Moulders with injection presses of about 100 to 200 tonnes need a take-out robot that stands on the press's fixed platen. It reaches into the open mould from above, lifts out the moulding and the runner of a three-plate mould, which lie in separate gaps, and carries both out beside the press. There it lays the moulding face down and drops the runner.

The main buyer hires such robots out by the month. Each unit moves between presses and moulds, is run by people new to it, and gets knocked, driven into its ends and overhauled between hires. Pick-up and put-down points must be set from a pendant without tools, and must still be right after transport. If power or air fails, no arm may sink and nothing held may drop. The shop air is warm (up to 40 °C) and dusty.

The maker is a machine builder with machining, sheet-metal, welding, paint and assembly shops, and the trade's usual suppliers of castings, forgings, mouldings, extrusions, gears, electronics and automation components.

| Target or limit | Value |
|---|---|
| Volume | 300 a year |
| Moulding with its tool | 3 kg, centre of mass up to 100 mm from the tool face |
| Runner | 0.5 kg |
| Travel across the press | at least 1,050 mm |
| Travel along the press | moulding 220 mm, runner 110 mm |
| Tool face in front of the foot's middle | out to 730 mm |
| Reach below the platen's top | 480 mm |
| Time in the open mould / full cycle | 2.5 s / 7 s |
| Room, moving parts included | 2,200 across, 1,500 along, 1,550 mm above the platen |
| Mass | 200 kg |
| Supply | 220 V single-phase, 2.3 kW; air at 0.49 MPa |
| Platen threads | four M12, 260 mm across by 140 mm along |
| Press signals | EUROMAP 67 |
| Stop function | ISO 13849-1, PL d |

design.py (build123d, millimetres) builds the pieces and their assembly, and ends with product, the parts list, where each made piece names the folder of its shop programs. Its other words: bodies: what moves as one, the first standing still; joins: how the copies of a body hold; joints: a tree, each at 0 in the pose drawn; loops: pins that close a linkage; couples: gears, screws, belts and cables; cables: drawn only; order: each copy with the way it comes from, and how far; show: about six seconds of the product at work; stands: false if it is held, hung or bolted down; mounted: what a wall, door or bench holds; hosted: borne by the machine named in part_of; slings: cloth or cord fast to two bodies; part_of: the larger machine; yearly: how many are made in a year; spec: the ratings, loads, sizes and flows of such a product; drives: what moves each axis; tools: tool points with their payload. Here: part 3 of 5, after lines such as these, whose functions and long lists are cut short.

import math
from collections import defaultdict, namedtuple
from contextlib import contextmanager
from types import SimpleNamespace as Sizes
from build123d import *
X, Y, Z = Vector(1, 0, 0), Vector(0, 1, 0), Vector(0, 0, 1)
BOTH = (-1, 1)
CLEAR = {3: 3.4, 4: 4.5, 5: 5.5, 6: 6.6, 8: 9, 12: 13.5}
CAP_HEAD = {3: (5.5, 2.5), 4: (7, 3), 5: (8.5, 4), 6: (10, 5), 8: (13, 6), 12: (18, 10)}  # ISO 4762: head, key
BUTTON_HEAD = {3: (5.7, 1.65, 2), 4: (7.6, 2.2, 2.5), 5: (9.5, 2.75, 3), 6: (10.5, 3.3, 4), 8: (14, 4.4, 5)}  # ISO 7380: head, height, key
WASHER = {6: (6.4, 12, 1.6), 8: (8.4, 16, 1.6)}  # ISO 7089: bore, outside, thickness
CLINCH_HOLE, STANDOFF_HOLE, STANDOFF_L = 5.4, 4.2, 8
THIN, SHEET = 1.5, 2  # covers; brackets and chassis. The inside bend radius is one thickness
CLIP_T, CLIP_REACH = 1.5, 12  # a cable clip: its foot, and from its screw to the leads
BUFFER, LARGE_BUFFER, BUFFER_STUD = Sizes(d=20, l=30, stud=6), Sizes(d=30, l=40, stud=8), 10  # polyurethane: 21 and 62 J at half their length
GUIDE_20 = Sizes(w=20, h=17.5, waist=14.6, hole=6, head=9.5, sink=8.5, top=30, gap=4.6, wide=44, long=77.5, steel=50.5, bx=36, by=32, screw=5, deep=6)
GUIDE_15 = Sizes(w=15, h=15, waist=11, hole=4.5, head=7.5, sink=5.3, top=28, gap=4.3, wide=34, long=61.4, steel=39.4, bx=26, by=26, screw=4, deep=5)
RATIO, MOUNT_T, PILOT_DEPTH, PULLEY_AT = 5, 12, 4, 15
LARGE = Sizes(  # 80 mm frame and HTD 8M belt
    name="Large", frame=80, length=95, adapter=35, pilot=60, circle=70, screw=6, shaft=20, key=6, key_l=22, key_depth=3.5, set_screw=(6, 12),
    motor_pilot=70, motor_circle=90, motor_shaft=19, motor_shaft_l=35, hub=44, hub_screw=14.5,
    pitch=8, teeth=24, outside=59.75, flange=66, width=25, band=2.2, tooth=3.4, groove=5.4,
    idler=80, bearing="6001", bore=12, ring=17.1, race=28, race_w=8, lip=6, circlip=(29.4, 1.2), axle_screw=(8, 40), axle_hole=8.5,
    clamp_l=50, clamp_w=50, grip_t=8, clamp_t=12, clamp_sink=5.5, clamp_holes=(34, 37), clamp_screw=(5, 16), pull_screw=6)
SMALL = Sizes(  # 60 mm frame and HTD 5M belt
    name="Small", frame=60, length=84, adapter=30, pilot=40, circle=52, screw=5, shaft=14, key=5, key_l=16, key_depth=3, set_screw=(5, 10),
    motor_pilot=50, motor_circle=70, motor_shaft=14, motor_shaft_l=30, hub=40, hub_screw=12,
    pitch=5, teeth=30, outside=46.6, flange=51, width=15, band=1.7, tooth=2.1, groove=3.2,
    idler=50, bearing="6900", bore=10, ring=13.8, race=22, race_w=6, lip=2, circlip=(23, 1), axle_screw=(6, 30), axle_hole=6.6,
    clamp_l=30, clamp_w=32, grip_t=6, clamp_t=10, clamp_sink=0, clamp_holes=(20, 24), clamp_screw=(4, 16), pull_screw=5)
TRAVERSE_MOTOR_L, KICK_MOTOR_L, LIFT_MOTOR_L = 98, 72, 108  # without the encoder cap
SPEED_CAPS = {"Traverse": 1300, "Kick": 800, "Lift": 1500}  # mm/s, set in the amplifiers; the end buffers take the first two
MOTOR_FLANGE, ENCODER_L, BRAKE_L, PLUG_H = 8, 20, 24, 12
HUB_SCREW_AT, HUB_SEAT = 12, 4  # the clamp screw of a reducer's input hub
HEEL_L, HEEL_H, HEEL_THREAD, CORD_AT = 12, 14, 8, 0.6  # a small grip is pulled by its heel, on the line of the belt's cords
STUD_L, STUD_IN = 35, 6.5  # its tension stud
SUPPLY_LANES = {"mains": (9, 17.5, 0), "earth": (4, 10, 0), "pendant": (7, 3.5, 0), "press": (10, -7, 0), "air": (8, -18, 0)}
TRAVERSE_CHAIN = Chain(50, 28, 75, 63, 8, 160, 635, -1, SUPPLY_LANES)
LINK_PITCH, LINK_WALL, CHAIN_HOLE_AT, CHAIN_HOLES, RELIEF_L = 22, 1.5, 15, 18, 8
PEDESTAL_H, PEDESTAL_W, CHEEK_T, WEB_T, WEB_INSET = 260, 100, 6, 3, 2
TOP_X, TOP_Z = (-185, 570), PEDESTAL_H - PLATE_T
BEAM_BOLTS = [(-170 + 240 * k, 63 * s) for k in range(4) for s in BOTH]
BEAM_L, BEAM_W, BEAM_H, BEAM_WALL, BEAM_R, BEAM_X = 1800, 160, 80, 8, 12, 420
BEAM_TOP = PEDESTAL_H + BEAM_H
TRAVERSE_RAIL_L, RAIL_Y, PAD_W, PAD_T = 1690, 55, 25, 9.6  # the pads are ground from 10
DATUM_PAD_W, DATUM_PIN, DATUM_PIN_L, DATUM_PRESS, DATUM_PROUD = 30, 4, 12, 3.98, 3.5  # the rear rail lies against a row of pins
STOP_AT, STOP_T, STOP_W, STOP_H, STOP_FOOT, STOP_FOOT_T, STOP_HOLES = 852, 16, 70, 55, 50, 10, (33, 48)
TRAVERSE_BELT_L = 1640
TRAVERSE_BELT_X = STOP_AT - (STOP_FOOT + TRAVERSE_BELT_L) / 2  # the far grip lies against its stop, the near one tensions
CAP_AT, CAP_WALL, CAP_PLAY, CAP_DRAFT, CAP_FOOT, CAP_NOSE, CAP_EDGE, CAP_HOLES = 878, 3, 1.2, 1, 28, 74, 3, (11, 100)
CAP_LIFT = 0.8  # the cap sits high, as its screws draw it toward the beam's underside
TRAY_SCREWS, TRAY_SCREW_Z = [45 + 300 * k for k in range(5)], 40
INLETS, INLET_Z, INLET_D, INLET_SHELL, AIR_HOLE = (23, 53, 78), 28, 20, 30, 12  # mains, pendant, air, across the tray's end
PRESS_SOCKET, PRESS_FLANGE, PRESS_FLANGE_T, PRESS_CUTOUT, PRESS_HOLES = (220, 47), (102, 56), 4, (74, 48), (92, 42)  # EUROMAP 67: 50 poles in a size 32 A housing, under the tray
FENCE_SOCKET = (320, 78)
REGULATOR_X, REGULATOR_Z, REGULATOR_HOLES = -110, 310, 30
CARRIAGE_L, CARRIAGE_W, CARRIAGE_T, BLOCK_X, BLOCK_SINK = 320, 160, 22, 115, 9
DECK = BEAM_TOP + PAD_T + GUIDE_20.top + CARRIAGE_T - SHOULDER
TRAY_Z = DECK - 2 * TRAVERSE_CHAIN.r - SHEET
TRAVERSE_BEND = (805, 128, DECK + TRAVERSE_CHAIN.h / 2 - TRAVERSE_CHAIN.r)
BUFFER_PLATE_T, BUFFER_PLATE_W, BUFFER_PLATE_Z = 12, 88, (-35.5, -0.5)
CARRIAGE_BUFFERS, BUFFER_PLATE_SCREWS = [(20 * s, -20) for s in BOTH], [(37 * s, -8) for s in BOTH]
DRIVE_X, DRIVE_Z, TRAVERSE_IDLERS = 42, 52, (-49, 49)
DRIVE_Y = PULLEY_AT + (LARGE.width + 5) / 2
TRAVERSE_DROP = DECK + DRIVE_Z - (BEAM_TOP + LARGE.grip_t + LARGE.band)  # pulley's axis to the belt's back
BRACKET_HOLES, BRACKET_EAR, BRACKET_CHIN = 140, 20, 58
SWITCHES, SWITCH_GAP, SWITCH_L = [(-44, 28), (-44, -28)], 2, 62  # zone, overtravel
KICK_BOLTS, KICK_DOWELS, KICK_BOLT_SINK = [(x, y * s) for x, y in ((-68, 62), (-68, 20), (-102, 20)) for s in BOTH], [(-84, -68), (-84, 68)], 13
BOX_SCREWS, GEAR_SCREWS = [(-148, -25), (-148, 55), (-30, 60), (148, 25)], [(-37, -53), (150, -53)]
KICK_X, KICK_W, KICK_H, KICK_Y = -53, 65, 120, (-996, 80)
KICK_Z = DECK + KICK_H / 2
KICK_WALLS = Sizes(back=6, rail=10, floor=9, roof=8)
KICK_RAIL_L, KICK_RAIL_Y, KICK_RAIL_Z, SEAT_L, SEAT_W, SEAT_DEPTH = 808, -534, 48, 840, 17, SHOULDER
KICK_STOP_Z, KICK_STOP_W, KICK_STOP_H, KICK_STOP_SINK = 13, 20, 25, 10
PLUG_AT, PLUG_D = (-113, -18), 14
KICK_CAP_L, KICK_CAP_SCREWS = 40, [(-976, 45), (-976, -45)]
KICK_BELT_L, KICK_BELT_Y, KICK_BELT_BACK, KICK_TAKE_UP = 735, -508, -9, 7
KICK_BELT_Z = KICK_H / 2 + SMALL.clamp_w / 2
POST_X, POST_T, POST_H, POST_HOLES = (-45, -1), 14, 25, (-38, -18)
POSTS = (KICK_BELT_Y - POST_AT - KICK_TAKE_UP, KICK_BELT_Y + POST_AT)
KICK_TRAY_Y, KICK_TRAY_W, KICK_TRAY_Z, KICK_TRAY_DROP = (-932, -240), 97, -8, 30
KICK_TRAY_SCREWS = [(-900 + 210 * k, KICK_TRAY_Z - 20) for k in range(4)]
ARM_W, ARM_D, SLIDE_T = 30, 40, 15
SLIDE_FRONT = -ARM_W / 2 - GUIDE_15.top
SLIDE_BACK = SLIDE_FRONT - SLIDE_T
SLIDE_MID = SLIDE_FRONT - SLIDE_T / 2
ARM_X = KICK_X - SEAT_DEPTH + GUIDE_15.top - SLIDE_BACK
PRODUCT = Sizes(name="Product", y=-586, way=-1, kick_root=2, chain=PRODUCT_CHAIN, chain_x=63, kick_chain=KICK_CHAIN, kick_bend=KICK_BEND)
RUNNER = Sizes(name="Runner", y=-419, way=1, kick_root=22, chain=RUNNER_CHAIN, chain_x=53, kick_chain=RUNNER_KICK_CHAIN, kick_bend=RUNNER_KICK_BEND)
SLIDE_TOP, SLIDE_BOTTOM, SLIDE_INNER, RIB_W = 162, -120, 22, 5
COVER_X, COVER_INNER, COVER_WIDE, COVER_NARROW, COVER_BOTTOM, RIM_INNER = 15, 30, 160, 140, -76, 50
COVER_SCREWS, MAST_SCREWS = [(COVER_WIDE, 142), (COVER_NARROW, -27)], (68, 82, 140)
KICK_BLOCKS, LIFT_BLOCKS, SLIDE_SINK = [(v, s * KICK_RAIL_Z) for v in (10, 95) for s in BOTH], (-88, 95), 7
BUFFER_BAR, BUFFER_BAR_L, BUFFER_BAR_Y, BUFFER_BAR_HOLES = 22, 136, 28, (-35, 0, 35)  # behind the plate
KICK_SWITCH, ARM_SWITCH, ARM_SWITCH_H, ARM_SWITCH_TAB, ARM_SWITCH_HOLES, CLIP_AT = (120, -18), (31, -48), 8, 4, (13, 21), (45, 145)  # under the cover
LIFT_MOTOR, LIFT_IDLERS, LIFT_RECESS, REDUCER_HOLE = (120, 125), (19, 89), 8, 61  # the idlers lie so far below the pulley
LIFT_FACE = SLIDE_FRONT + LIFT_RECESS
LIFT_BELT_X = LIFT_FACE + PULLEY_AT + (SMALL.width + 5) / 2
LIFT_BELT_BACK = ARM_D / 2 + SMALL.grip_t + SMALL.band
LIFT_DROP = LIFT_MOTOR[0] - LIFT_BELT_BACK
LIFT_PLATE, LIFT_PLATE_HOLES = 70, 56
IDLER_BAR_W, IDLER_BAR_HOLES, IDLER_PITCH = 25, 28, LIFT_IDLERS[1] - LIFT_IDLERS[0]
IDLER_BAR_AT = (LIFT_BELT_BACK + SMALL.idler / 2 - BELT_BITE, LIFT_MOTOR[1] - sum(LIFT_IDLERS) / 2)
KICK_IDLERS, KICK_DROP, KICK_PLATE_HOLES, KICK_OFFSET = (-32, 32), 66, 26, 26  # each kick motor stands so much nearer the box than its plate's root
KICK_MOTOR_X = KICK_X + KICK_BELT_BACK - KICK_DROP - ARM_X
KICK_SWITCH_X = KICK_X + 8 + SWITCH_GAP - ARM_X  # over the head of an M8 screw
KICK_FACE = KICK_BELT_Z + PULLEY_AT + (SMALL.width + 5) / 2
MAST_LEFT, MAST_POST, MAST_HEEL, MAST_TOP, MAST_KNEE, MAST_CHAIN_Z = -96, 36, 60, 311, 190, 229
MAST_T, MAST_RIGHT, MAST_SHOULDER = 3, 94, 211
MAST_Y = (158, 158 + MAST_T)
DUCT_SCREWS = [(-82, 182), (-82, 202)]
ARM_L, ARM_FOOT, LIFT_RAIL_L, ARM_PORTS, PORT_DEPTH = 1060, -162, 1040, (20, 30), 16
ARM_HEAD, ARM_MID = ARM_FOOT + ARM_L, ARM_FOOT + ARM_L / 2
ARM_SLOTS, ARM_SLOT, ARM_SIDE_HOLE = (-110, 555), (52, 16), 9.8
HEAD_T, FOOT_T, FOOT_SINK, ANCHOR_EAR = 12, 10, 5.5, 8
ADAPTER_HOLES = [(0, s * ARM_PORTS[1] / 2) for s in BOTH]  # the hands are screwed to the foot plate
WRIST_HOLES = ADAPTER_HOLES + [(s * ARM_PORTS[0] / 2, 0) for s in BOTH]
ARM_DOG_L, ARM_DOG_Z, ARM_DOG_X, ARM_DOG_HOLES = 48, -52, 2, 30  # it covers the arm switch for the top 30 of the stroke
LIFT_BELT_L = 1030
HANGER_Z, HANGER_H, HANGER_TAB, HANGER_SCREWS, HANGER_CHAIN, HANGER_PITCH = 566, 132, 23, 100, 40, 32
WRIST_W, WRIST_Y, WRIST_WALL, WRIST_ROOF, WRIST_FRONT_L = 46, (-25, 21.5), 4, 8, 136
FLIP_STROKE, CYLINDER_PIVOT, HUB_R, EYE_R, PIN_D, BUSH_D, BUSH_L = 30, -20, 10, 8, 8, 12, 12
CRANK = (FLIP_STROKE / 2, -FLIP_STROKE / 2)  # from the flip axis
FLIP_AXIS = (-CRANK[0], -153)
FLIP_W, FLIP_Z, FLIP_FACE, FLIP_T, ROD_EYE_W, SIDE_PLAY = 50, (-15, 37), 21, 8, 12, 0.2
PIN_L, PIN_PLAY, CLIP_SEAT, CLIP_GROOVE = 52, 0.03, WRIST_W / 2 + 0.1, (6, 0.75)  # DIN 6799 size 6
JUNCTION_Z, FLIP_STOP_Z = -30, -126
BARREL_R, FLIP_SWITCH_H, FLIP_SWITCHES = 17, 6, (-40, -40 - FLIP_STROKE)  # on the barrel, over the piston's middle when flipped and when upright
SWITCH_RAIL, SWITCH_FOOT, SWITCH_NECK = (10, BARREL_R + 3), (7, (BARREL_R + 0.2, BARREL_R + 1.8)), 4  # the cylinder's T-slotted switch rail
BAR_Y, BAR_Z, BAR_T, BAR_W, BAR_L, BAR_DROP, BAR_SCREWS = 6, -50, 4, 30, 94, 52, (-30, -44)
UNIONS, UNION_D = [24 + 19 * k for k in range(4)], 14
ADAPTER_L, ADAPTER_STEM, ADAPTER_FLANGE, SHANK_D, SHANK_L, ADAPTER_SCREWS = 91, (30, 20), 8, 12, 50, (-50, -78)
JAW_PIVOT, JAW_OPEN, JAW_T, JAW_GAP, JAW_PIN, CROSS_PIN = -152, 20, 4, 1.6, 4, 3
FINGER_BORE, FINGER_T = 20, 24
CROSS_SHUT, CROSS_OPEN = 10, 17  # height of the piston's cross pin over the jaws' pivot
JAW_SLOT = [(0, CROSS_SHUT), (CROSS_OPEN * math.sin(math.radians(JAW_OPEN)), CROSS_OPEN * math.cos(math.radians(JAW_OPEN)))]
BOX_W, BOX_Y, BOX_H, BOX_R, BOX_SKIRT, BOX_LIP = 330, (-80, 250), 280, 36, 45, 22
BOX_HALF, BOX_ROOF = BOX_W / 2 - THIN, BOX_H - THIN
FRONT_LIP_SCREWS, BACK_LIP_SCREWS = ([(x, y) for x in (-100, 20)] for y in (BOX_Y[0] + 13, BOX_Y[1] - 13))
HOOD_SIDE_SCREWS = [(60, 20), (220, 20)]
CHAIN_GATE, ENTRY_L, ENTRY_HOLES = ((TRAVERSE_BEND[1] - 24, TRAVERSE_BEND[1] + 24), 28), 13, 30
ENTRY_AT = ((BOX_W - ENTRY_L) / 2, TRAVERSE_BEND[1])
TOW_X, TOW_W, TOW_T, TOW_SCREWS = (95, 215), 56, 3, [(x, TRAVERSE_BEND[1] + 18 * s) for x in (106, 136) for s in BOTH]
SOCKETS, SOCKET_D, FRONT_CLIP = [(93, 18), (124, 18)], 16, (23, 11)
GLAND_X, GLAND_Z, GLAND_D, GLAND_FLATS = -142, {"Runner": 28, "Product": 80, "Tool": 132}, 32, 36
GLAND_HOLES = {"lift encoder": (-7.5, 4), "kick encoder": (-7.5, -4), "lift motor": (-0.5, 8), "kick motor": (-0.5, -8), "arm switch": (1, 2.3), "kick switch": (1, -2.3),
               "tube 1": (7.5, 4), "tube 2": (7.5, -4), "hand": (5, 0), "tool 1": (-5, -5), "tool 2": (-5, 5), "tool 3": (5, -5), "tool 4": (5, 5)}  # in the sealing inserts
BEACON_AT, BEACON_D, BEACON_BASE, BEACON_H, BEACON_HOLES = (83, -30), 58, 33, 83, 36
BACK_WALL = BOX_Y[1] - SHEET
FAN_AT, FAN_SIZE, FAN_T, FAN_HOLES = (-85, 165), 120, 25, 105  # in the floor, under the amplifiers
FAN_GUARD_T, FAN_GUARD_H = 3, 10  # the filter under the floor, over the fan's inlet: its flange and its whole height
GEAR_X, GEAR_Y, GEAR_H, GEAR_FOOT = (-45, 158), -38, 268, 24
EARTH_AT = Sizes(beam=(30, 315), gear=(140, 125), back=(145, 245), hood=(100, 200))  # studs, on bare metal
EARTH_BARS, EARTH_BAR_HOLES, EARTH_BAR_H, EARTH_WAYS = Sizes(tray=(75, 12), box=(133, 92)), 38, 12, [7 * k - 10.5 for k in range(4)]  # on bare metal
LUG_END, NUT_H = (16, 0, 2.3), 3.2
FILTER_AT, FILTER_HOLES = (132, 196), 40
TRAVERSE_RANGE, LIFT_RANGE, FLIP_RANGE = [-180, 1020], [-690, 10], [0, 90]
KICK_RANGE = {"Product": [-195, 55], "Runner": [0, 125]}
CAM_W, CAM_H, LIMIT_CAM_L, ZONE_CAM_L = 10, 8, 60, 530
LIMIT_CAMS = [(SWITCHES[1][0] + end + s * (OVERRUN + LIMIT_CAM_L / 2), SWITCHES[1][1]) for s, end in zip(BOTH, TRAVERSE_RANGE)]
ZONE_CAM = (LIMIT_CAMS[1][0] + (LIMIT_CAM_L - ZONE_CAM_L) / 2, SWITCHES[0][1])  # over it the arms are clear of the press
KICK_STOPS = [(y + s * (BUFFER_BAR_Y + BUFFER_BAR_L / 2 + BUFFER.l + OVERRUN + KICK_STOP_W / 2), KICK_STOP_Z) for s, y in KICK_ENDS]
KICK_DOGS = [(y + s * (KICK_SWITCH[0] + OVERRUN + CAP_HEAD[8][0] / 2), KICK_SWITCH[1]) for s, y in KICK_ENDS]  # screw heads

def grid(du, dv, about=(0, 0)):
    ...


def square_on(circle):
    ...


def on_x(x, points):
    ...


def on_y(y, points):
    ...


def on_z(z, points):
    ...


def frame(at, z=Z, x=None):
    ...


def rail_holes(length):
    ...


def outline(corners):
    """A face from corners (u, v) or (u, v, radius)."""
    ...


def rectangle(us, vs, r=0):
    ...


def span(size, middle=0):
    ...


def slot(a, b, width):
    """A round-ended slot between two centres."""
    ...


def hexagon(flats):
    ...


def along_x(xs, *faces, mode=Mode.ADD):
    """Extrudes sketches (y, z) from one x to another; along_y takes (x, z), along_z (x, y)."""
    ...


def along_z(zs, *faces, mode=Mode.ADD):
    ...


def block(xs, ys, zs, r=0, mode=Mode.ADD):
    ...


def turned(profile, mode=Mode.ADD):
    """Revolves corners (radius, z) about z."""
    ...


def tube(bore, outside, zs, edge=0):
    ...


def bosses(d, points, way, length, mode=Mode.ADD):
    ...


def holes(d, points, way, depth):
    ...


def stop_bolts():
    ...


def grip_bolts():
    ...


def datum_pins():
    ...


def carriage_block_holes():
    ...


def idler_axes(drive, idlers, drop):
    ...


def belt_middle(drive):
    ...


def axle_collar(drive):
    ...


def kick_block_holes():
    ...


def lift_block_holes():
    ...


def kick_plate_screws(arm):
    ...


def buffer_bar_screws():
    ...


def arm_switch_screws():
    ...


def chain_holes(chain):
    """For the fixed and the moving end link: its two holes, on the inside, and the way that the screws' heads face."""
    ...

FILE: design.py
def make_beacon_lens():
    r, high = BEACON_D / 2 - 0.5, BEACON_H - BEACON_BASE
    with BuildPart() as lens:
        turned([(r - 2, 0), (r, 0), (r - 1, high, r - 3), (0, high), (0, high - 2), (r - 3, high - 2, r - 5)])
    return lens.part


def make_socket(d, shell=12):
    """A round panel socket with a key. Its back is moulded over the lead. Origin: the panel's face."""
    with BuildPart() as socket:
        turned([(0, -12), (d / 2, -12), (d / 2, 0), (d / 2 + 2, 0), (d / 2 + 2, 2), (d / 2, 2), (d / 2, 7), (0, 7)])
        bosses(d - 4, [(0, 0, 0)], -Z, shell)
        holes(d - 3, [(0, 0, 7)], -Z, 9)
        block(span(2), (d / 2 - 2.5, d / 2 - 1), (-2, 6))
        bosses(1.5, on_z(-2, square_on(d / 2)), Z, 6)
    return socket.part


def make_press_socket():
    """Bulkhead housing with two 25-pole inserts. Origin: the panel's face."""
    long, wide = PRESS_CUTOUT
    with BuildPart() as socket:
        block(*map(span, PRESS_FLANGE), (0, PRESS_FLANGE_T), 4)
        block(span(long + 6), span(wide + 6), (0, 26), 5)
        along_z((14, 26), *[rectangle(span(long - 6), span(wide / 2 - 4, y), 2) for y in span(wide / 2)], mode=Mode.SUBTRACT)
        holes(CLEAR[4], on_z(0, grid(*PRESS_HOLES)), Z, PRESS_FLANGE_T)
    return socket.part


def make_proximity_switch():
    with BuildPart() as switch:
        turned([(0, 0), (3.5, 0), (4, 0.5), (4, 58), (2.5, 58), (2.5, SWITCH_L), (0, SWITCH_L)])
    return switch.part


def make_arm_switch():
    """Origin: under its sensing face."""
    with BuildPart() as switch:
        block((-7, 7), span(14), (0, ARM_SWITCH_H), 1)
        block((-7, 27), span(14), (0, ARM_SWITCH_TAB), 1)
        holes(CLEAR[3], [(x, 0, 0) for x in ARM_SWITCH_HOLES], Z, ARM_SWITCH_TAB)
    return switch.part


def make_flip_switch():
    """A piston switch: its foot is slid along the barrel's rail and drawn up against the lips. Origin: on the barrel's axis."""
    with BuildPart() as switch:
        block(span(SWITCH_FOOT[0]), SWITCH_FOOT[1], span(20))
        block(span(SWITCH_NECK), (SWITCH_FOOT[1][1], SWITCH_RAIL[1]), span(20))
        block(span(8), (SWITCH_RAIL[1], BARREL_R + FLIP_SWITCH_H), span(20), 1)
    return switch.part


def make_wrist_junction():
    with BuildPart() as junction:
        block(span(32), span(46), (0, 8), 2)
        block(span(24), (13, 21), (8, 10), 2)  # lamp
        holes(CLEAR[4], [(0, 0, 0)], Z, 8)
    return junction.part


# ---------------------------------------------------------------- bought: small parts


def shank(d, length):
    tip = min(0.12 * d, 0.6)
    return [(0, -length), (d / 2 - tip, -length), (d / 2, tip - length), (d / 2, 0)]


def make_cap_screw(d, length):
    head, key = CAP_HEAD[d]
    with BuildPart() as screw:
        turned(shank(d, length) + [(head / 2, 0), (head / 2, 0.9 * d), (head / 2 - 0.09 * d, d), (0, d)])
        along_z((0.45 * d, d), hexagon(key), mode=Mode.SUBTRACT)
    return screw.part


def make_button_screw(d, length):
    head, high, key = BUTTON_HEAD[d]
    with BuildPart() as screw:
        turned(shank(d, length) + [(head / 2, 0), (head / 2, 0.2 * high), (0.4 * head, 0.65 * high), (0.62 * key, high), (0, high)])
        along_z((0.4 * high, high), hexagon(key), mode=Mode.SUBTRACT)
    return screw.part


def make_set_screw(d, length):
    with BuildPart() as screw:
        turned(shank(d, length) + [(0, 0)])
        along_z((-0.6 * d, 0), hexagon(d / 2), mode=Mode.SUBTRACT)
    return screw.part


def make_nut(d, flats, high):
    with BuildPart() as nut:
        along_z((0, high), hexagon(flats))
        holes(d, [(0, 0, 0)], Z, high)
    return nut.part


def make_lock_nut():  # ISO 7040 M5
    with BuildPart() as nut:
        along_z((0, 4.7), hexagon(8))
        turned([(0, 4.7), (3.75, 4.7), (3.75, 6.2, 0.55), (0, 6.2)])
        holes(5, [(0, 0, 0)], Z, 6.2)
    return nut.part


def make_stud(d, length):
    with BuildPart() as stud:
        turned(shank(d, length) + [(0, 0)])
    return stud.part


def make_ring(bore, outside, high, edge=0):
    """A washer, a bush or a standoff."""
    with BuildPart() as ring:
        tube(bore, outside, (0, high), edge)
    return ring.part


def make_clinch_nut():
    with BuildPart() as nut:
        turned([(2, -0.9), (CLINCH_HOLE / 2, -0.9), (CLINCH_HOLE / 2, 0), (3.95, 0), (3.95, 2), (2, 2)])
    return nut.part


def make_dowel(d, length):
    with BuildPart() as pin:
        bosses(d, [(0, 0, 0)], Z, length)
        chamfer(pin.edges().filter_by(GeomType.CIRCLE), 0.1 * d)
    return pin.part


def make_e_clip():
    with BuildPart() as clip:
        tube(CLIP_GROOVE[0], 12, (0, 0.7))
        along_z((0, 0.7), outline([(0, -2.6), (2, -2.6), (7, -3), (7, 3), (2, 2.6), (0, 2.6)]), mode=Mode.SUBTRACT)
    return clip.part


def make_circlip(drive):
    groove, thick = drive.circlip
    with BuildPart() as clip:
        tube(groove - 5, groove, (0, thick))
        block((0, groove), span(5), (0, thick), mode=Mode.SUBTRACT)
    return clip.part


def make_cable_gland(lanes):
    """Its sealing insert has a hole for each lead and grips it. Origin: the panel's face, x upward."""
    with BuildPart() as gland:
        bosses(GLAND_D, [(0, 0, -8)], Z, 34)
        along_z((0, 5), hexagon(GLAND_FLATS))
        along_z((10, 22), hexagon(GLAND_FLATS))
        holes(25, [(0, 0, -8)], Z, 20)
        for name, (d, _, _) in lanes.items():
            holes(d, [(*GLAND_HOLES[name][::-1], -8)], Z, 34)
    return gland.part


def make_cable_entry():
    """A split grommet in a frame, which grips each lead from the traverse chain."""
    (left, right), high = CHAIN_GATE
    half = (right - left) / 2 - 0.3
    with BuildPart() as entry:
        along_x(span(ENTRY_L), outline([(-half, 0), (half, 0), (half, high - 0.3, 4), (-half, high - 0.3, 4)]))
        for d, across, _ in SUPPLY_LANES.values():
            holes(d, [(-ENTRY_L / 2, -across, TRAVERSE_CHAIN.h / 2)], X, ENTRY_L)
        holes(4, on_z(0, grid(0, ENTRY_HOLES)), Z, 7)
    return entry.part


def make_earth_bar():
    with BuildPart() as bar:
        block(span(EARTH_BAR_HOLES + 8), span(9), (0, EARTH_BAR_H), 1)
        holes(4.2, [(x, 0, EARTH_BAR_H) for x in EARTH_WAYS], -Z, 3)
        holes(4, on_z(0, grid(EARTH_BAR_HOLES, 0)), Z, EARTH_BAR_H)
    return bar.part


def make_earth_lug():
    with BuildPart() as lug:
        along_z((0, 0.8), slot((0, 0), (7, 0), 8))
        bosses(4.4, [(8, 0, 2.3)], X, LUG_END[0] - 8)
        holes(4.3, [(0, 0, 0)], Z, 0.8)
    return lug.part


def make_tube_sleeve():
    r, wall = ARM_SIDE_HOLE / 2 + 0.1, 4
    with BuildPart() as sleeve:
        turned([(r - 0.8, -wall), (r, -wall), (r, 0), (r + 1.5, 0), (r + 1.5, 1), (r - 0.8, 1)])
    return sleeve.part


def make_buffer(size):
    with BuildPart() as buffer:
        turned(shank(size.stud, BUFFER_STUD) + [(size.d / 2, 0), (size.d / 2, size.l, 2), (0, size.l)])
    return buffer.part


def make_cable_clip():
    with BuildPart() as clip:
        block((-CLIP_REACH, 5), span(10), (0, CLIP_T))
        block(span(10, -CLIP_REACH), span(10), (0, 3.5 + CLIP_T))
        block(span(7, -CLIP_REACH), span(10), (0, 3.5), mode=Mode.SUBTRACT)
        holes(CLEAR[4], [(0, 0, 0)], Z, CLIP_T)
    return clip.part


def make_hole_plug():
    r, barb = PLUG_D / 2, -KICK_WALLS.rail
    with BuildPart() as plug:
        turned([(0, 0), (r - 1, 0), (r - 1, barb - 2), (r - 0.3, barb - 2), (r + 0.3, barb - 0.3), (r + 0.3, barb), (r, barb), (r, 0), (r + 2, 0), (r + 1, 1.2), (0, 1.5)])
        along_z((barb - 2, -1), rectangle(span(2), span(2 * PLUG_D)), rectangle(span(2 * PLUG_D), span(2)), mode=Mode.SUBTRACT)
    return plug.part


def make_grommet(hole):
    r = hole / 2
    with BuildPart() as grommet:
        turned([(r - 1.5, -2), (r + 2, -2), (r + 2, 0), (r, 0), (r, SHEET), (r + 2, SHEET), (r + 0.5, SHEET + 2), (r - 1.5, SHEET + 2)])
    return grommet.part


# ---------------------------------------------------------------- the copies, in the order in which they are fitted

PLACES, BODIES = defaultdict(list), defaultdict(list)
ORDER, JOINS, JOINTS, COUPLES, LOOPS, DRIVES, SLINGS = [], [], [], [], [], [], []
BENCHES = [ORDER]
HERE = Location()


def toward(place, way):
    return (place * Pos(way)).position - place.position


def listed(vector):
    return [round(v, 4) for v in vector]


def copy(piece, body, place):
    PLACES[piece].append(place)
    BODIES[body].append(f"{piece}-{len(PLACES[piece])}")
    return BODIES[body][-1]


def fit(names, way, travel=60):
    """One step: these copies come from that way, or by a list of moves, from their place outward."""
    moves = {"path": [listed(move) for move in way]} if isinstance(way, list) else {"from": listed(way), "travel": travel}
    BENCHES[-1].append({"put": names, **(moves if BENCHES[-1] else {})})
    return names


def put(piece, body, place, way=Z, travel=60):
    return fit([copy(piece, body, place)], way, travel)[0]


def thread_in(names):
    BENCHES[-1].append({"put": names, "in_place": "threaded"})


def each(piece, body, points, way, origin=HERE, travel=60):
    """Like copies at these points of origin's frame. Their z points that way, and they come from there."""
    return fit([copy(piece, body, origin * frame(p, way)) for p in points], toward(origin, way), travel)


def caps(size, length, body, points, way, origin=HERE):
    return each(f"Cap screw M{size}x{length}", body, points, way, origin, length + 6)


def buttons(size, length, body, points, way, origin=HERE):
    return each(f"Button screw M{size}x{length}", body, points, way, origin, length + 6)


def join(names, to, how):
    JOINS.extend([name, to, how] for name in names)


def clinch(sheet, body, points, way, origin):
    join(each("Clinch nut", body, points, way, origin, 10), sheet, "press")  # self-clinching: the sheet flows into the nut's undercut


def joint(name, kind, on, moves, at, axis, travel=None):
    JOINTS.append({"name": name, "type": kind, "on": on, "moves": moves, "at": listed(at), "axis": listed(axis), **({"range": travel} if travel else {})})


@contextmanager
def aside(name, way, travel=60):
    """A group that is built on the bench and then comes from that way."""
    BENCHES.append([])
    yield
    ORDER.append({"group": name, "steps": BENCHES.pop()})
    fit(["@" + name], way, travel)


def servo_drive(axis, body, place, drive, motor, length, torque, rpm, idlers_at, drop, plugs=0):
    """Reducer, pulley, idlers and motor on a motor plate. plugs: how far the motor is turned from having its sockets at +y."""
    size, out, middle, radius = drive.name, toward(place, Z), belt_middle(drive), drive.teeth * drive.pitch / 2 / math.pi
    wheel, spindle, brake = axis + " pulley", axis + " rotor", motor == "Lift"
    housing, output, sun = fit([copy(size + " reducer", body, place), copy(size + " reducer output", wheel, place), copy(size + " reducer input", spindle, place)], -out)
    caps(drive.screw, 16, body, on_z(MOUNT_T - drive.screw, square_on(drive.circle)), Z, place)
    put(size + " key", wheel, place, toward(place, Y), 12)
    pulley = put(size + " pulley", wheel, place * Pos(0, 0, middle), out, 40)
    d, long = drive.set_screw
    each(f"Set screw M{d}x{long}", wheel, [(0, drive.shaft / 2 - drive.key_depth + drive.key + long, middle)], Y, place, 25)
    idlers = []
    for k, (x, y) in enumerate(idler_axes(drive, idlers_at, drop), 1):
        name, seat = f"{axis} idler {k}", place * Pos(x, y, MOUNT_T + axle_collar(drive))
        with aside(name, out, 40):
            idlers.append(put(size + " idler", name, seat * Pos(0, 0, -drive.lip)))
            rings = [fit([copy(f"Bearing {drive.bearing} inner ring", body, seat * Pos(0, 0, z)), copy(f"Bearing {drive.bearing} outer ring", name, seat * Pos(0, 0, z))], out) for z in (0, drive.race_w)]
            join([put(size + " circlip", name, seat * Pos(0, 0, 2 * drive.race_w), out, 20)], idlers[-1], "snap")
            put(size + " idler axle", body, place * Pos(x, y, MOUNT_T), -out)
        join([outer for _, outer in rings], idlers[-1], "press")
        each(f"Washer M{drive.axle_screw[0]}", body, [(0, 0, 2 * drive.race_w)], Z, seat, 20)
        buttons(*drive.axle_screw, body, [(0, 0, 2 * drive.race_w + WASHER[drive.axle_screw[0]][2])], Z, seat)
        joint(name, "hinge", body, name, seat.position, out)
    flange = place * Pos(0, 0, -drive.length) * Rot(0, 0, plugs)
    tail = flange * Pos(0, 0, -length)
    case, rotor, *_ = fit([copy(motor + " motor", body, flange), copy(motor + " rotor", spindle, flange), copy(motor + " encoder", body, tail), *([copy("Lift brake", body, tail)] if brake else [])], -out)
    caps(drive.clamp_screw[0], 16, spindle, [(drive.hub_screw, HUB_SEAT, HUB_SCREW_AT - drive.length)], Y, place)
    join([rotor], sun, "clamp")
    join(each("Reducer plug", body, [(drive.hub_screw, drive.frame / 2, HUB_SCREW_AT - drive.length)], Y, place, 8), housing, "press")
    caps(drive.screw, 16, body, on_z(-MOTOR_FLANGE, square_on(drive.motor_circle)), -Z, flange)
    joint(wheel, "hinge", body, wheel, (place * Pos(0, 0, middle)).position, out)
    joint(spindle, "hinge", body, spindle, flange.position, out)
    force = 0.95 * torque * RATIO / radius * 1000  # up to 3000 rpm; from there to its top speed the traverse's force falls to 60 %
    DRIVES.append({"joint": axis, "by": [case, rotor], "rated": round(force), "peak": round(2.5 * force), "speed": min(SPEED_CAPS[motor], round(rpm / 60 / RATIO * drive.teeth * drive.pitch)), "brake": brake})
    return Sizes(axis=axis, body=body, place=place * Pos(0, 0, middle), pulley=pulley, idlers=idlers, gears=[sun, output], radius=radius)


def belt_with_clamps(name, body, place, drive, length, drives, clamp):
    """Threads a fixed belt through its drives and clamps its ends. Gives the clamps' places, with x outward."""
    ends = [place * Rot(0, 0, turn) * Pos((length - drive.clamp_l) / 2, 0, 0) for turn in (180, 0)]
    fit([copy(drive.name + " belt grip", body, end * Pos(0, 0, -drive.band)) for end in ends], toward(place, Z), 30)
    run = copy(name + " belt", body, place)
    loops = [copy(name + " belt loop", d.body, d.place) for d in drives]
    thread_in([run, *loops])
    for end in ends:
        join([run], put(clamp, body, end, toward(end, Z), 30), "clamp")
        caps(*drive.clamp_screw, body, on_z(drive.clamp_t - drive.clamp_sink, grid(*drive.clamp_holes)), Z, end)
    for d, loop in zip(drives, loops):
        COUPLES.append({"follows": d.axis + " pulley", "drive": d.axis, "between": [d.pulley, run], "belt": loop})
        COUPLES.append({"follows": d.axis + " rotor", "drive": d.axis + " pulley", "ratio": RATIO, "between": d.gears, "unit": True})
        COUPLES.extend({"follows": f"{d.axis} idler {k}", "drive": d.axis, "between": [idler, run], "friction": True} for k, idler in enumerate(d.idlers, 1))
    return ends


def draw_tight(body, fixed, wall, screw, free, reach):
    """A screw draws one small grip's heel hard against its anchor, so thick; a lock nut, so far from the other heel, tensions the belt by a stud."""
    def on_cords(beyond):
        return [(SMALL.clamp_l / 2 + HEEL_L + beyond, 0, CORD_AT - SMALL.band)]

    caps(SMALL.pull_screw, screw, body, on_cords(wall), X, fixed)
    each("Tension stud", body, on_cords(STUD_L - STUD_IN), X, free, STUD_L)
    each("Lock nut M5", body, on_cords(reach), X, free, 12)


def earth_stud(body, place, sheet=SHEET):
    """A screw locked to the sheet by one nut, with the lug under a second."""
    buttons(4, 12, body, [(0, 0, -sheet)], -Z, place)
    for piece, z in (("Nut M4", 0), ("Earth lug", NUT_H), ("Nut M4", NUT_H + 0.8)):
        each(piece, body, [(0, 0, z)], Z, place)


def earth_bar(body, place):
    put("Earth bar", body, place * Pos(0, 0, SHEET))
    buttons(4, 10, body, on_z(0, grid(EARTH_BAR_HOLES, 0)), -Z, place)


def chain_nuts(sheet, body, chain, place, end, thickness=SHEET):
    points, way = chain_holes(chain)[end]
    clinch(sheet, body, [Vector(p) - way * (LINK_WALL + thickness) for p in points], -way, place)


def hang_chain(piece, chain, place, bodies, screw=6):
    """A chain between two bodies; each end link is screwed to two clinch nuts."""
    name = copy(piece, bodies[0], place)
    thread_in([name])
    for (points, way), body in zip(chain_holes(chain), bodies):
        buttons(4, screw, body, points, way, place)
    SLINGS.append([name, *bodies])


BEAM, CARRIAGE, KICK = Pos(BEAM_X, 0, PEDESTAL_H), Pos(0, 0, DECK), Pos(KICK_X, 0, KICK_Z)
TRAY = Pos(0, BEAM_W / 2, TRAY_Z)
EARTH = Sizes(beam=frame(*on_y(BEAM_W / 2, [EARTH_AT.beam]), Y), gear=CARRIAGE * frame(*on_y(GEAR_Y, [EARTH_AT.gear]), Y, -Z),
              back=CARRIAGE * frame(*on_y(BACK_WALL, [EARTH_AT.back]), -Y, -X), hood=CARRIAGE * frame((*EARTH_AT.hood, BOX_ROOF), -Z, X))
TRAVERSE_LOOP = frame(TRAVERSE_BEND, -Y, X)


def slide_of(arm):
    return Pos(ARM_X, arm.y, KICK_Z)


def kick_loop(arm):
    return KICK * frame(arm.kick_bend, -X, -Y)


def lift_loop(arm):
    bend = (arm.chain_x, arm.way * (MAST_Y[0] - ARM_D / 2) / 2, MAST_CHAIN_Z - CHAIN_HOLE_AT + arm.chain.fixed)
    return slide_of(arm) * frame(bend, arm.way * X, Z)


def sided(arm, points):
    return [(x, arm.way * y, z) for x, y, z in points]

def fit_pedestal_and_beam():
    body = "frame"
    foot = put("Pedestal foot", body, HERE)  # MIG fillet welds
    cheeks = [put("Pedestal cheek", body, frame((0, PEDESTAL_W / 2, 0), -Y))]
    webs = [put("Nose web", body, HERE), put("Heel web", body, HERE)]
    cheeks.append(put("Pedestal cheek", body, frame((0, CHEEK_T - PEDESTAL_W / 2, 0), -Y), -Y))
    top = put("Pedestal top", body, Pos(0, 0, TOP_Z))
    for cheek in cheeks:
        join([foot, top, *webs], cheek, "weld")
    with aside("traverse beam", Z, 60):
        beam = put("Traverse tube", body, BEAM)
        pads = [put(piece, body, BEAM * Pos(0, s * RAIL_Y, BEAM_H)) for s, piece in zip(BOTH, ("Rail pad", "Datum pad"))]
        cams = each("Limit cam", body, on_z(BEAM_TOP, LIMIT_CAMS), Z) + each("Zone cam", body, on_z(BEAM_TOP, [ZONE_CAM]), Z)
        join(pads + cams, beam, "weld")  # stitch welds
    each("Washer M8", body, on_z(TOP_Z, BEAM_BOLTS), -Z)
    caps(8, 25, body, on_z(TOP_Z - WASHER[8][2], BEAM_BOLTS), -Z)
    join(each(f"Dowel {DATUM_PIN}x{DATUM_PIN_L}", body, on_z(PAD_T + DATUM_PROUD - DATUM_PIN_L, datum_pins()), Z, BEAM * Pos(0, RAIL_Y, BEAM_H)), pads[1], "press")
    each("Traverse rail", body, on_z(BEAM_H + PAD_T, grid(0, 2 * RAIL_Y)), Z, BEAM)
    # The front rail's screws get their last turn behind the carriage as it is run along, so that rail follows the master
    caps(5, 16, body, [(x, s * RAIL_Y, BEAM_H + PAD_T + GUIDE_20.h - GUIDE_20.sink) for s in BOTH for x in rail_holes(TRAVERSE_RAIL_L)], Z, BEAM)
    with aside("traverse tray", Y, 60):
        sheet = put("Traverse tray", body, TRAY)
        chain_nuts(sheet, body, TRAVERSE_CHAIN, TRAVERSE_LOOP, 0)
        clinch(sheet, body, on_z(SHEET, grid(*PRESS_HOLES, PRESS_SOCKET)), Z, TRAY)
        earth_bar(body, TRAY * Pos(*EARTH_BARS.tray))
        each("Press socket", body, on_z(0, [PRESS_SOCKET]), -Z, TRAY)
        buttons(4, 10, body, on_z(-PRESS_FLANGE_T, grid(*PRESS_HOLES, PRESS_SOCKET)), -Z, TRAY)
        each("Fence socket", body, on_z(0, [FENCE_SOCKET]), -Z, TRAY)
        each("Socket nut M16", body, on_z(SHEET, [FENCE_SOCKET]), Z, TRAY)
        join(each("Air grommet", body, [(0, INLETS[2], INLET_Z)], X, TRAY, 20), sheet, "snap")
    buttons(5, 10, body, [(x, SHEET, TRAY_SCREW_Z) for x in TRAY_SCREWS], Y, TRAY)
    for socket, y in zip(("Mains socket", "Signal socket"), INLETS):
        each(socket, body, [(0, y, INLET_Z)], -X, TRAY, 40)
        each("Socket nut M20", body, [(SHEET, y, INLET_Z)], X, TRAY, 35)
    put("Earth lug", body, EARTH.beam, Y)
    buttons(4, 8, body, [(0, 0, 0.8)], Z, EARTH.beam)
    regulator = Pos(REGULATOR_X, BEAM_W / 2, REGULATOR_Z)
    put("Filter regulator", body, regulator, Y)
    buttons(5, 10, body, on_y(SHEET, grid(REGULATOR_HOLES, 0)), Y, regulator)


def fit_box_chassis():
    body, origin = "carriage", CARRIAGE
    with aside("box chassis", Z, 200):
        chain_nuts(put("Tow plate", body, origin * Pos(0, TRAVERSE_BEND[1], 0)), body, TRAVERSE_CHAIN, TRAVERSE_LOOP, 1, TOW_T)
        chassis = put("Box chassis", body, origin)
        clinch(chassis, body, on_z(SHEET, TOW_SCREWS), Z, origin)
        clinch(chassis, body, on_z(BOX_ROOF - SHEET, FRONT_LIP_SCREWS), -Z, origin)
        for s in BOTH:
            clinch(chassis, body, on_x(s * (BOX_HALF - SHEET), HOOD_SIDE_SCREWS), -s * X, origin)
        buttons(4, 8, body, on_z(-TOW_T, TOW_SCREWS), -Z, origin)
        put("Cable entry grommet", body, origin * Pos(*ENTRY_AT), X, 20)
        buttons(4, 8, body, on_z(-TOW_T, grid(0, ENTRY_HOLES, ENTRY_AT)), -Z, origin)
        earth_bar(body, origin * Pos(*EARTH_BARS.box))
        put("Fan", body, origin * Pos(*FAN_AT, SHEET))
        each("Fan filter", body, on_z(0, [FAN_AT]), -Z, origin)
        caps(4, 35, body, on_z(-FAN_GUARD_T, grid(FAN_HOLES, FAN_HOLES, FAN_AT)), -Z, origin)
        each("Nut M4", body, on_z(SHEET + FAN_T, grid(FAN_HOLES, FAN_HOLES, FAN_AT)), Z, origin, 15)
        put("Mains filter", body, origin * Pos(*FILTER_AT, SHEET))
        buttons(4, 10, body, on_z(0, grid(0, FILTER_HOLES, FILTER_AT)), -Z, origin)
        clip = origin * frame(*on_y(BOX_Y[0] + SHEET, [FRONT_CLIP]), Y, -Z)
        buttons(4, 8, body, [(0, 0, -SHEET)], -Z, clip)
        put("Cable clip", body, clip, Y)
        each("Nut M4", body, [(0, 0, CLIP_T)], Z, clip)
        for name, z in GLAND_Z.items():
            put("Tube gland" if name == "Tool" else "Cable gland", body, origin * frame((GLAND_X, BOX_Y[0] + SHEET, z), Y, Z), [Y * 60, Z * 300])
            put("Gland nut", body, origin * frame((GLAND_X, BOX_Y[0], z), -Y, Z), -Y, 20)
        for point in on_y(BOX_Y[0], SOCKETS):
            each("Sensor socket", body, [point], -Y, origin, 30)
            put("Socket nut M16", body, origin * frame(Y * SHEET + point, Y), [Y * 40, Z * 300])
    caps(6, 12, body, on_z(SHEET, BOX_SCREWS), Z, origin)


def fit_carriage():
    body = "carriage"
    with aside("carriage", -X, 660):
        plate = put("Carriage plate", body, CARRIAGE)
        fit([copy("Traverse block", body, Pos(x, y, BEAM_TOP + PAD_T)) for x, y in grid(2 * BLOCK_X, 2 * RAIL_Y)], -Z)
        caps(5, 16, body, on_z(-BLOCK_SINK, carriage_block_holes()), Z, CARRIAGE)
        join(each("Dowel 8x24", body, on_z(-15, KICK_DOWELS), Z, CARRIAGE), plate, "press")
        beam = put("Kick beam", body, KICK)
        caps(8, 20, body, on_z(KICK_BOLT_SINK - CARRIAGE_T, KICK_BOLTS), -Z, CARRIAGE)
        each("Proximity switch", body, on_z(BEAM_TOP + CAM_H + SWITCH_GAP, SWITCHES), Z)
        each("Switch nut", body, on_z(0, SWITCHES), Z, CARRIAGE, 20)
        for s in BOTH:
            end = CARRIAGE * frame((s * CARRIAGE_L / 2, 0, 0), Z, s * X)
            put("Buffer plate", body, end, s * X)
            caps(6, 20, body, on_x(BUFFER_PLATE_T, BUFFER_PLATE_SCREWS), X, end)
            each("Large buffer", body, on_x(BUFFER_PLATE_T, CARRIAGE_BUFFERS), X, end, 20)
    joint("traverse", "slide", "frame", body, CARRIAGE.position, X, TRAVERSE_RANGE)
    fit_box_chassis()
    place = CARRIAGE * frame((DRIVE_X, DRIVE_Y, DRIVE_Z), -Y)
    with aside("traverse drive", Z, 300):
        put("Traverse motor plate", body, place)
        drive = servo_drive("traverse", body, place, LARGE, "Traverse", TRAVERSE_MOTOR_L, 3.18, 5000, TRAVERSE_IDLERS, TRAVERSE_DROP, -90)
    caps(6, 35, body, on_z(BRACKET_EAR, grid(BRACKET_HOLES, 0, (DRIVE_X, DRIVE_Y - MOUNT_T / 2))), Z, CARRIAGE)
    each("Stop block", "frame", on_z(BEAM_H, grid(2 * STOP_AT, 0)), Z, BEAM)
    caps(8, 20, "frame", on_z(BEAM_H + STOP_FOOT_T, stop_bolts()), Z, BEAM)
    belt = BEAM * Pos(0, 0, BEAM_H + LARGE.grip_t + LARGE.band)
    belt_with_clamps("Traverse", "frame", belt * Pos(TRAVERSE_BELT_X, 0, 0), LARGE, TRAVERSE_BELT_L, [drive], "Large belt clamp")
    for s, long in ((1, 45), (-1, 60)):
        caps(LARGE.pull_screw, long, "frame", [(s * (STOP_AT + STOP_T / 2), 0, LARGE.clamp_t / 2)], s * X, belt)
    each("Washer M6", "frame", on_z(BEAM_H + LARGE.grip_t, grip_bolts()), Z, BEAM, 20)
    buttons(6, 20, "frame", on_z(BEAM_H + LARGE.grip_t + WASHER[6][2], grip_bolts()), Z, BEAM)
    for s in BOTH:
        cap = BEAM * frame((s * CAP_AT, 0, BEAM_H / 2 + CAP_LIFT), Z, s * X)
        put("Beam cap", "frame", cap, s * X)
        buttons(4, 10, "frame", on_z(-BEAM_H / 2 - CAP_PLAY - CAP_WALL + 0.15, grid(0, CAP_HOLES[1], (CAP_HOLES[0], 0))), -Z, cap)
    fit([copy("Kick rail", body, KICK * frame((-SEAT_DEPTH, KICK_RAIL_Y, s * KICK_RAIL_Z), X)) for s in BOTH], X)
    caps(4, 16, body, [(GUIDE_15.h - GUIDE_15.sink - SEAT_DEPTH, KICK_RAIL_Y + y, s * KICK_RAIL_Z) for s in BOTH for y in rail_holes(KICK_RAIL_L)], X, KICK)
    caps(8, 10, body, on_x(0, KICK_DOGS), X, KICK)
    join(each("Hole plug", body, on_x(0, [PLUG_AT]), X, KICK), beam, "snap")
    with aside("kick tray", -X, 60):
        tray = put("Kick tray", body, KICK * Pos(-KICK_W, 0, KICK_TRAY_Z))
        for arm in (PRODUCT, RUNNER):
            chain_nuts(tray, body, arm.kick_chain, kick_loop(arm), 0)
    buttons(5, 10, body, on_x(-KICK_W - SHEET, KICK_TRAY_SCREWS), -X, KICK)


def fit_slide(arm):
    """A slide with both its drives runs on to the kick rails from their outer end."""
    name, s, origin = arm.name.lower(), arm.way, slide_of(arm)
    body = name + " slide"
    with aside(body, -Y, 760):
        put(arm.name + " slide plate", body, origin)
        fit([copy("Kick block", body, origin * frame(p, X)) for p in sided(arm, on_x(SLIDE_BACK - GUIDE_15.top, KICK_BLOCKS))], -X)
        caps(4, 12, body, sided(arm, on_x(SLIDE_FRONT - SLIDE_SINK, kick_block_holes())), X, origin)
        kick_place = origin * frame((KICK_MOTOR_X, s * arm.kick_root + KICK_OFFSET, KICK_FACE), -Z, -Y)
        put("Kick motor plate", body, kick_place, -X)
        caps(6, 20, body, sided(arm, on_x(SLIDE_FRONT - SLIDE_SINK, kick_plate_screws(arm))), X, origin)
        each("Buffer bar", body, [(SLIDE_BACK, s * BUFFER_BAR_Y, KICK_STOP_Z)], -X, origin)
        caps(6, 20, body, sided(arm, on_x(SLIDE_FRONT - SLIDE_SINK, buffer_bar_screws())), X, origin)
        for end in BOTH if arm is RUNNER else (1,):
            each("Buffer", body, [(SLIDE_BACK - BUFFER_BAR / 2, s * (BUFFER_BAR_Y + end * BUFFER_BAR_L / 2), KICK_STOP_Z)], s * end * Y, origin, 20)
        fit([copy("Lift block", body, origin * frame((-ARM_W / 2, 0, z), -X, Z)) for z in LIFT_BLOCKS], X)
        caps(4, 12, body, on_x(SLIDE_BACK + SLIDE_SINK, lift_block_holes()), -X, origin)
        kick = servo_drive(name + " kick", body, kick_place, SMALL, "Kick", KICK_MOTOR_L, 0.64, 3000, KICK_IDLERS, KICK_DROP)
        lift_place = origin * frame((LIFT_FACE, s * LIFT_MOTOR[0], LIFT_MOTOR[1]), X, -s * Z)
        put("Lift motor plate", body, lift_place, X)
        caps(6, 25, body, on_z(MOUNT_T - SLIDE_SINK, grid(LIFT_PLATE_HOLES, LIFT_PLATE_HOLES)), Z, lift_place)
        put("Idler bar", body, origin * frame(*sided(arm, on_x(SLIDE_FRONT, [IDLER_BAR_AT])), X, Z), X)
        caps(6, 25, body, sided(arm, on_x(LIFT_FACE + MOUNT_T - SLIDE_SINK, grid(0, IDLER_BAR_HOLES, IDLER_BAR_AT))), X, origin)
        lift = servo_drive(name + " lift", body, lift_place, SMALL, "Lift", LIFT_MOTOR_L, 1.27, 3000, [s * x for x in LIFT_IDLERS], LIFT_DROP, 90 - 90 * s)
        lift.place *= Rot(0, 90 - 90 * s, 0)
        each("Large buffer", body, [(SLIDE_MID, 0, SLIDE_TOP)], Z, origin, 20)
        each("Buffer", body, [(SLIDE_MID, 0, SLIDE_BOTTOM)], -Z, origin, 20)
        each("Proximity switch", body, sided(arm, on_x(KICK_SWITCH_X, [KICK_SWITCH])), X, origin)
        each("Switch nut", body, sided(arm, on_x(SLIDE_FRONT, [KICK_SWITCH])), X, origin)
        put("Arm switch", body, origin * frame(*sided(arm, on_x(SLIDE_FRONT, [ARM_SWITCH])), X, Z), X)
        buttons(3, 8, body, sided(arm, on_x(SLIDE_FRONT + ARM_SWITCH_TAB, arm_switch_screws())), X, origin)
        clip = origin * frame(*sided(arm, on_x(SLIDE_FRONT, [CLIP_AT])), X, s * Y)
        put("Cable clip", body, clip, X)
        buttons(4, 8, body, [(0, 0, CLIP_T)], Z, clip)
    joint(name + " kick", "slide", "carriage", body, origin.position + X * SLIDE_BACK, Y, KICK_RANGE[arm.name])
    return kick, lift


def close_kick_beam(drives):
    body = "carriage"
    each("Kick stop", body, on_x(0, KICK_STOPS), X, KICK)
    caps(8, 25, body, on_x(KICK_STOP_H - KICK_STOP_SINK, KICK_STOPS), X, KICK)
    put("Kick cap", body, KICK * Pos(0, KICK_Y[0] - SHEET, 0), -Y)
    buttons(4, 10, body, on_x(THIN, KICK_CAP_SCREWS), X, KICK)
    each("Belt post", body, [(0, y, KICK_H / 2) for y in POSTS], Z, KICK)
    caps(5, 35, body, [(x, y, KICK_H / 2 + POST_H) for y in POSTS for x in POST_HOLES], Z, KICK)
    inner, outer = belt_with_clamps("Kick", body, KICK * frame((KICK_BELT_BACK, KICK_BELT_Y, KICK_BELT_Z), -X, -Y), SMALL, KICK_BELT_L, drives, "Kick belt clamp")
    draw_tight(body, inner, POST_T, 20, outer, KICK_TAKE_UP + POST_T)


def fit_wrist(body, origin):
    put("Wrist housing", body, origin, -Z)
    buttons(5, 16, body, on_z(-WRIST_ROOF, WRIST_HOLES), -Z, origin)
    buttons(5, 6, body, [(0, WRIST_Y[0], FLIP_STOP_Z)], -Y, origin)  # backs the upright plate when the tool is pressed on the moulding
    axis, pivot = origin * Pos(0, *FLIP_AXIS), origin * Pos(0, 0, CYLINDER_PIVOT)
    with aside("flip linkage", -Z, 200):
        plate = put("Flip plate", "flip plate", axis)
        for s in BOTH:
            join(each("Wrist bush", "flip plate", [(s * (WRIST_W / 2 - WRIST_WALL - SIDE_PLAY / 2 - BUSH_L), 0, 0)], s * X, axis), plate, "press")
        cylinder = [copy("Flip cylinder", "flip cylinder", pivot), copy("Flip piston", "flip piston", pivot)]
        switches = [copy("Flip switch", "flip cylinder", pivot * Pos(0, 0, z)) for z in FLIP_SWITCHES]
        fit(cylinder + switches, Y)
        join(each("Dowel 8x35", "flip plate", [(-17.5, *CRANK)], X, axis), plate, "press")
    fit([copy("Wrist pin", body, place * frame((0, 0, 0), X)) for place in (axis, pivot)], X)
    for x in (-WRIST_W / 2 - 0.82, WRIST_W / 2 + 0.12):
        fit([copy("E-clip", body, place * frame((x, 0, 0), X, -Y)) for place in (axis, pivot)], Y, 20)
    bar = origin * Pos(WRIST_W / 2, BAR_Y, BAR_Z)
    with aside("fitting bar", X, 30):
        put("Fitting bar", body, bar)
        for x in UNIONS:
            put("Bulkhead union", body, bar * Pos(x, 0, 0) * Rot(0, 0, 30))
            put("Union nut", body, bar * frame((x, 0, -BAR_T), -Z, Y), -Z, 25)
    buttons(4, 8, body, [(BAR_T, 0, z) for z in BAR_SCREWS], X, bar)
    joint("wrist flip", "hinge", body, "flip plate", axis.position, X, FLIP_RANGE)
    joint("flip cylinder", "hinge", body, "flip cylinder", pivot.position, X)  # it only rocks 3 degrees with the crank
    joint("flip piston", "slide", "flip cylinder", "flip piston", pivot.position, Z)
    LOOPS.append({"between": ["flip piston", "flip plate"], "at": listed(axis.position + Vector(0, *CRANK)), "axis": listed(X)})
    torque = 0.49 * math.pi * (16**2 - 5**2) * CRANK[0] / 1000  # 0.49 MPa on the rod's side, at the ends of the swing
    DRIVES.append({"joint": "wrist flip", "by": cylinder, "rated": round(0.85 * torque, 1), "peak": round(torque, 1), "speed": 180})


def fit_gripper(body, origin):
    put("Gripper adapter", body, origin, -Z)
    caps(5, 16, body, on_z(-ADAPTER_FLANGE, ADAPTER_HOLES), -Z, origin)
    pivot = origin * Pos(0, 0, JAW_PIVOT)
    cross = pivot.position + Z * CROSS_OPEN
    joint("runner grip", "slide", body, "finger piston", cross, -Z, [0, CROSS_OPEN - CROSS_SHUT])
    with aside("runner gripper", -Z, 70):
        cylinder = fit([copy("Finger cylinder", body, pivot), copy("Finger piston", "finger piston", pivot)], Z)
        for s, name in zip(BOTH, ("left jaw", "right jaw")):
            place = pivot * frame((0, s * (JAW_T + JAW_GAP), 0), -s * Y, s * X) * Rot(0, 0, JAW_OPEN)
            put("Jaw", name, place, s * X, 40)
            joint(name, "hinge", body, name, pivot.position, s * Y)
            LOOPS.append({"between": [name, "finger piston"], "at": listed(cross), "axis": listed(Y), "type": "slot", "along": listed(toward(place, (Vector(*JAW_SLOT[1]) - Vector(*JAW_SLOT[0])).normalized()))})
        join(each("Dowel 4x24", body, [(0, -FINGER_T / 2, 0)], Y, pivot), cylinder[0], "press")
        join(each("Cross pin", "finger piston", [(0, -5, CROSS_OPEN)], Y, pivot), cylinder[1], "press")
    caps(6, 12, body, [(SHANK_D / 2 - 2 + 12, 0, z) for z in ADAPTER_SCREWS], X, origin)
    force = 0.49 * math.pi * FINGER_BORE**2 / 4  # about 39 N at each tip on a 6 mm sprue
    DRIVES.append({"joint": "runner grip", "by": cylinder, "rated": round(0.85 * force), "peak": round(force), "speed": 100})


def fit_arm(arm, drive):
    name, s, origin = arm.name.lower(), arm.way, slide_of(arm)
    body, slide, over = name + " arm", name + " slide", Rot(90 - 90 * s, 0, 0)
    with aside(body, Z, 400):
        profile = put("Arm profile", body, origin * Pos(0, 0, ARM_MID))
        put("Lift rail", body, origin * frame((-ARM_W / 2, 0, ARM_MID), -X, Z), -X)
        caps(4, 16, body, [(GUIDE_15.sink - GUIDE_15.h - ARM_W / 2, 0, ARM_MID + z) for z in rail_holes(LIFT_RAIL_L)], -X, origin)
        put("Head plate", body, origin * Pos(0, 0, ARM_HEAD + HEAD_T / 2) * over)
        caps(5, 25, body, on_z(ARM_HEAD + HEAD_T, grid(*ARM_PORTS)), Z, origin)
        put("Chain hanger", body, origin * Pos(0, -s * ARM_D / 2, HANGER_Z) * over, X)
        buttons(4, 6, body, on_x(ARM_W / 2 + SHEET, grid(0, HANGER_SCREWS, (0, HANGER_Z))), X, origin)
    joint(name + " lift", "slide", slide, body, origin.position - X * ARM_W / 2, Z, LIFT_RANGE)
    put("Arm dog", body, origin * Pos(0, s * ARM_D / 2, ARM_DOG_Z) * over, s * Y, 30)
    buttons(4, 6, body, on_y(s * (ARM_D / 2 + SHEET), grid(0, ARM_DOG_HOLES, (ARM_DOG_X, ARM_DOG_Z))), s * Y, origin)
    hand = origin * Pos(0, 0, ARM_FOOT - FOOT_T)
    put("Foot plate", body, hand, -Z)
    caps(5, 16, body, on_z(FOOT_SINK, grid(*ARM_PORTS)), -Z, hand)
    belt = origin * frame((LIFT_BELT_X, s * LIFT_BELT_BACK, ARM_FOOT + HEEL_L + LIFT_BELT_L / 2), s * Y, s * Z)
    lower, upper = belt_with_clamps("Lift", body, belt, SMALL, LIFT_BELT_L, [drive], "Lift belt clamp")[::s]
    draw_tight(body, lower, FOOT_T - FOOT_SINK, 10, upper, ARM_L - LIFT_BELT_L - 2 * HEEL_L + HEAD_T)
    (fit_wrist if arm is PRODUCT else fit_gripper)(body, hand)
    if arm is PRODUCT:
        join(each("Tube sleeve", body, [(0, -s * ARM_D / 2, ARM_SLOTS[0])], -s * Y, origin, 10), profile, "press")
        each("Wrist junction", body, [(0, WRIST_Y[0], JUNCTION_Z)], -Y, hand)
        buttons(4, 12, body, [(0, WRIST_Y[0] - 8, JUNCTION_Z)], -Y, hand)


def dress_slide(arm):
    name, s, origin = arm.name.lower(), arm.way, slide_of(arm)
    body = name + " slide"
    with aside(name + " mast", s * Y, 120):
        mast = put(arm.name + " chain mast", body, origin)
        clinch(mast, body, on_y(s * MAST_Y[0], DUCT_SCREWS), -s * Y, origin)
        chain_nuts(mast, body, arm.chain, lift_loop(arm), 0, MAST_T)
    buttons(5, 10, body, [(SLIDE_MID, s * y, SLIDE_TOP + MAST_T) for y in MAST_SCREWS], Z, origin)
    with aside(name + " duct", s * Y, 60):
        chain_nuts(put(arm.name + " cable duct", body, origin), body, arm.kick_chain, kick_loop(arm), 1)
    buttons(4, 8, body, on_y(s * (MAST_Y[1] + SHEET), DUCT_SCREWS), s * Y, origin)
    hang_chain(arm.name + " lift chain", arm.chain, lift_loop(arm), (body, name + " arm"), 8)
    points, way = chain_holes(arm.chain)[1]
    each("Nut M4", name + " arm", [Vector(p) - way * (LINK_WALL + SHEET) for p in points], -way, lift_loop(arm), 15)


def cover_slide(arm):
    name, origin, about = arm.name.lower(), slide_of(arm), Rot(0, 0, 90 - 90 * arm.way)
    body = name + " slide"
    with aside(name + " cover", X, 90):
        face = put("Cover face", body, origin * Pos(COVER_X + THIN / 2, 0, 0) * about)
        join([put("Cover rim", body, origin * Pos((COVER_X + SLIDE_BACK) / 2, 0, 0) * about, -X)], face, "weld")  # TIG corner weld, ground flush
    buttons(4, 8, body, sided(arm, on_x(SLIDE_MID, COVER_SCREWS)), arm.way * Y, origin)
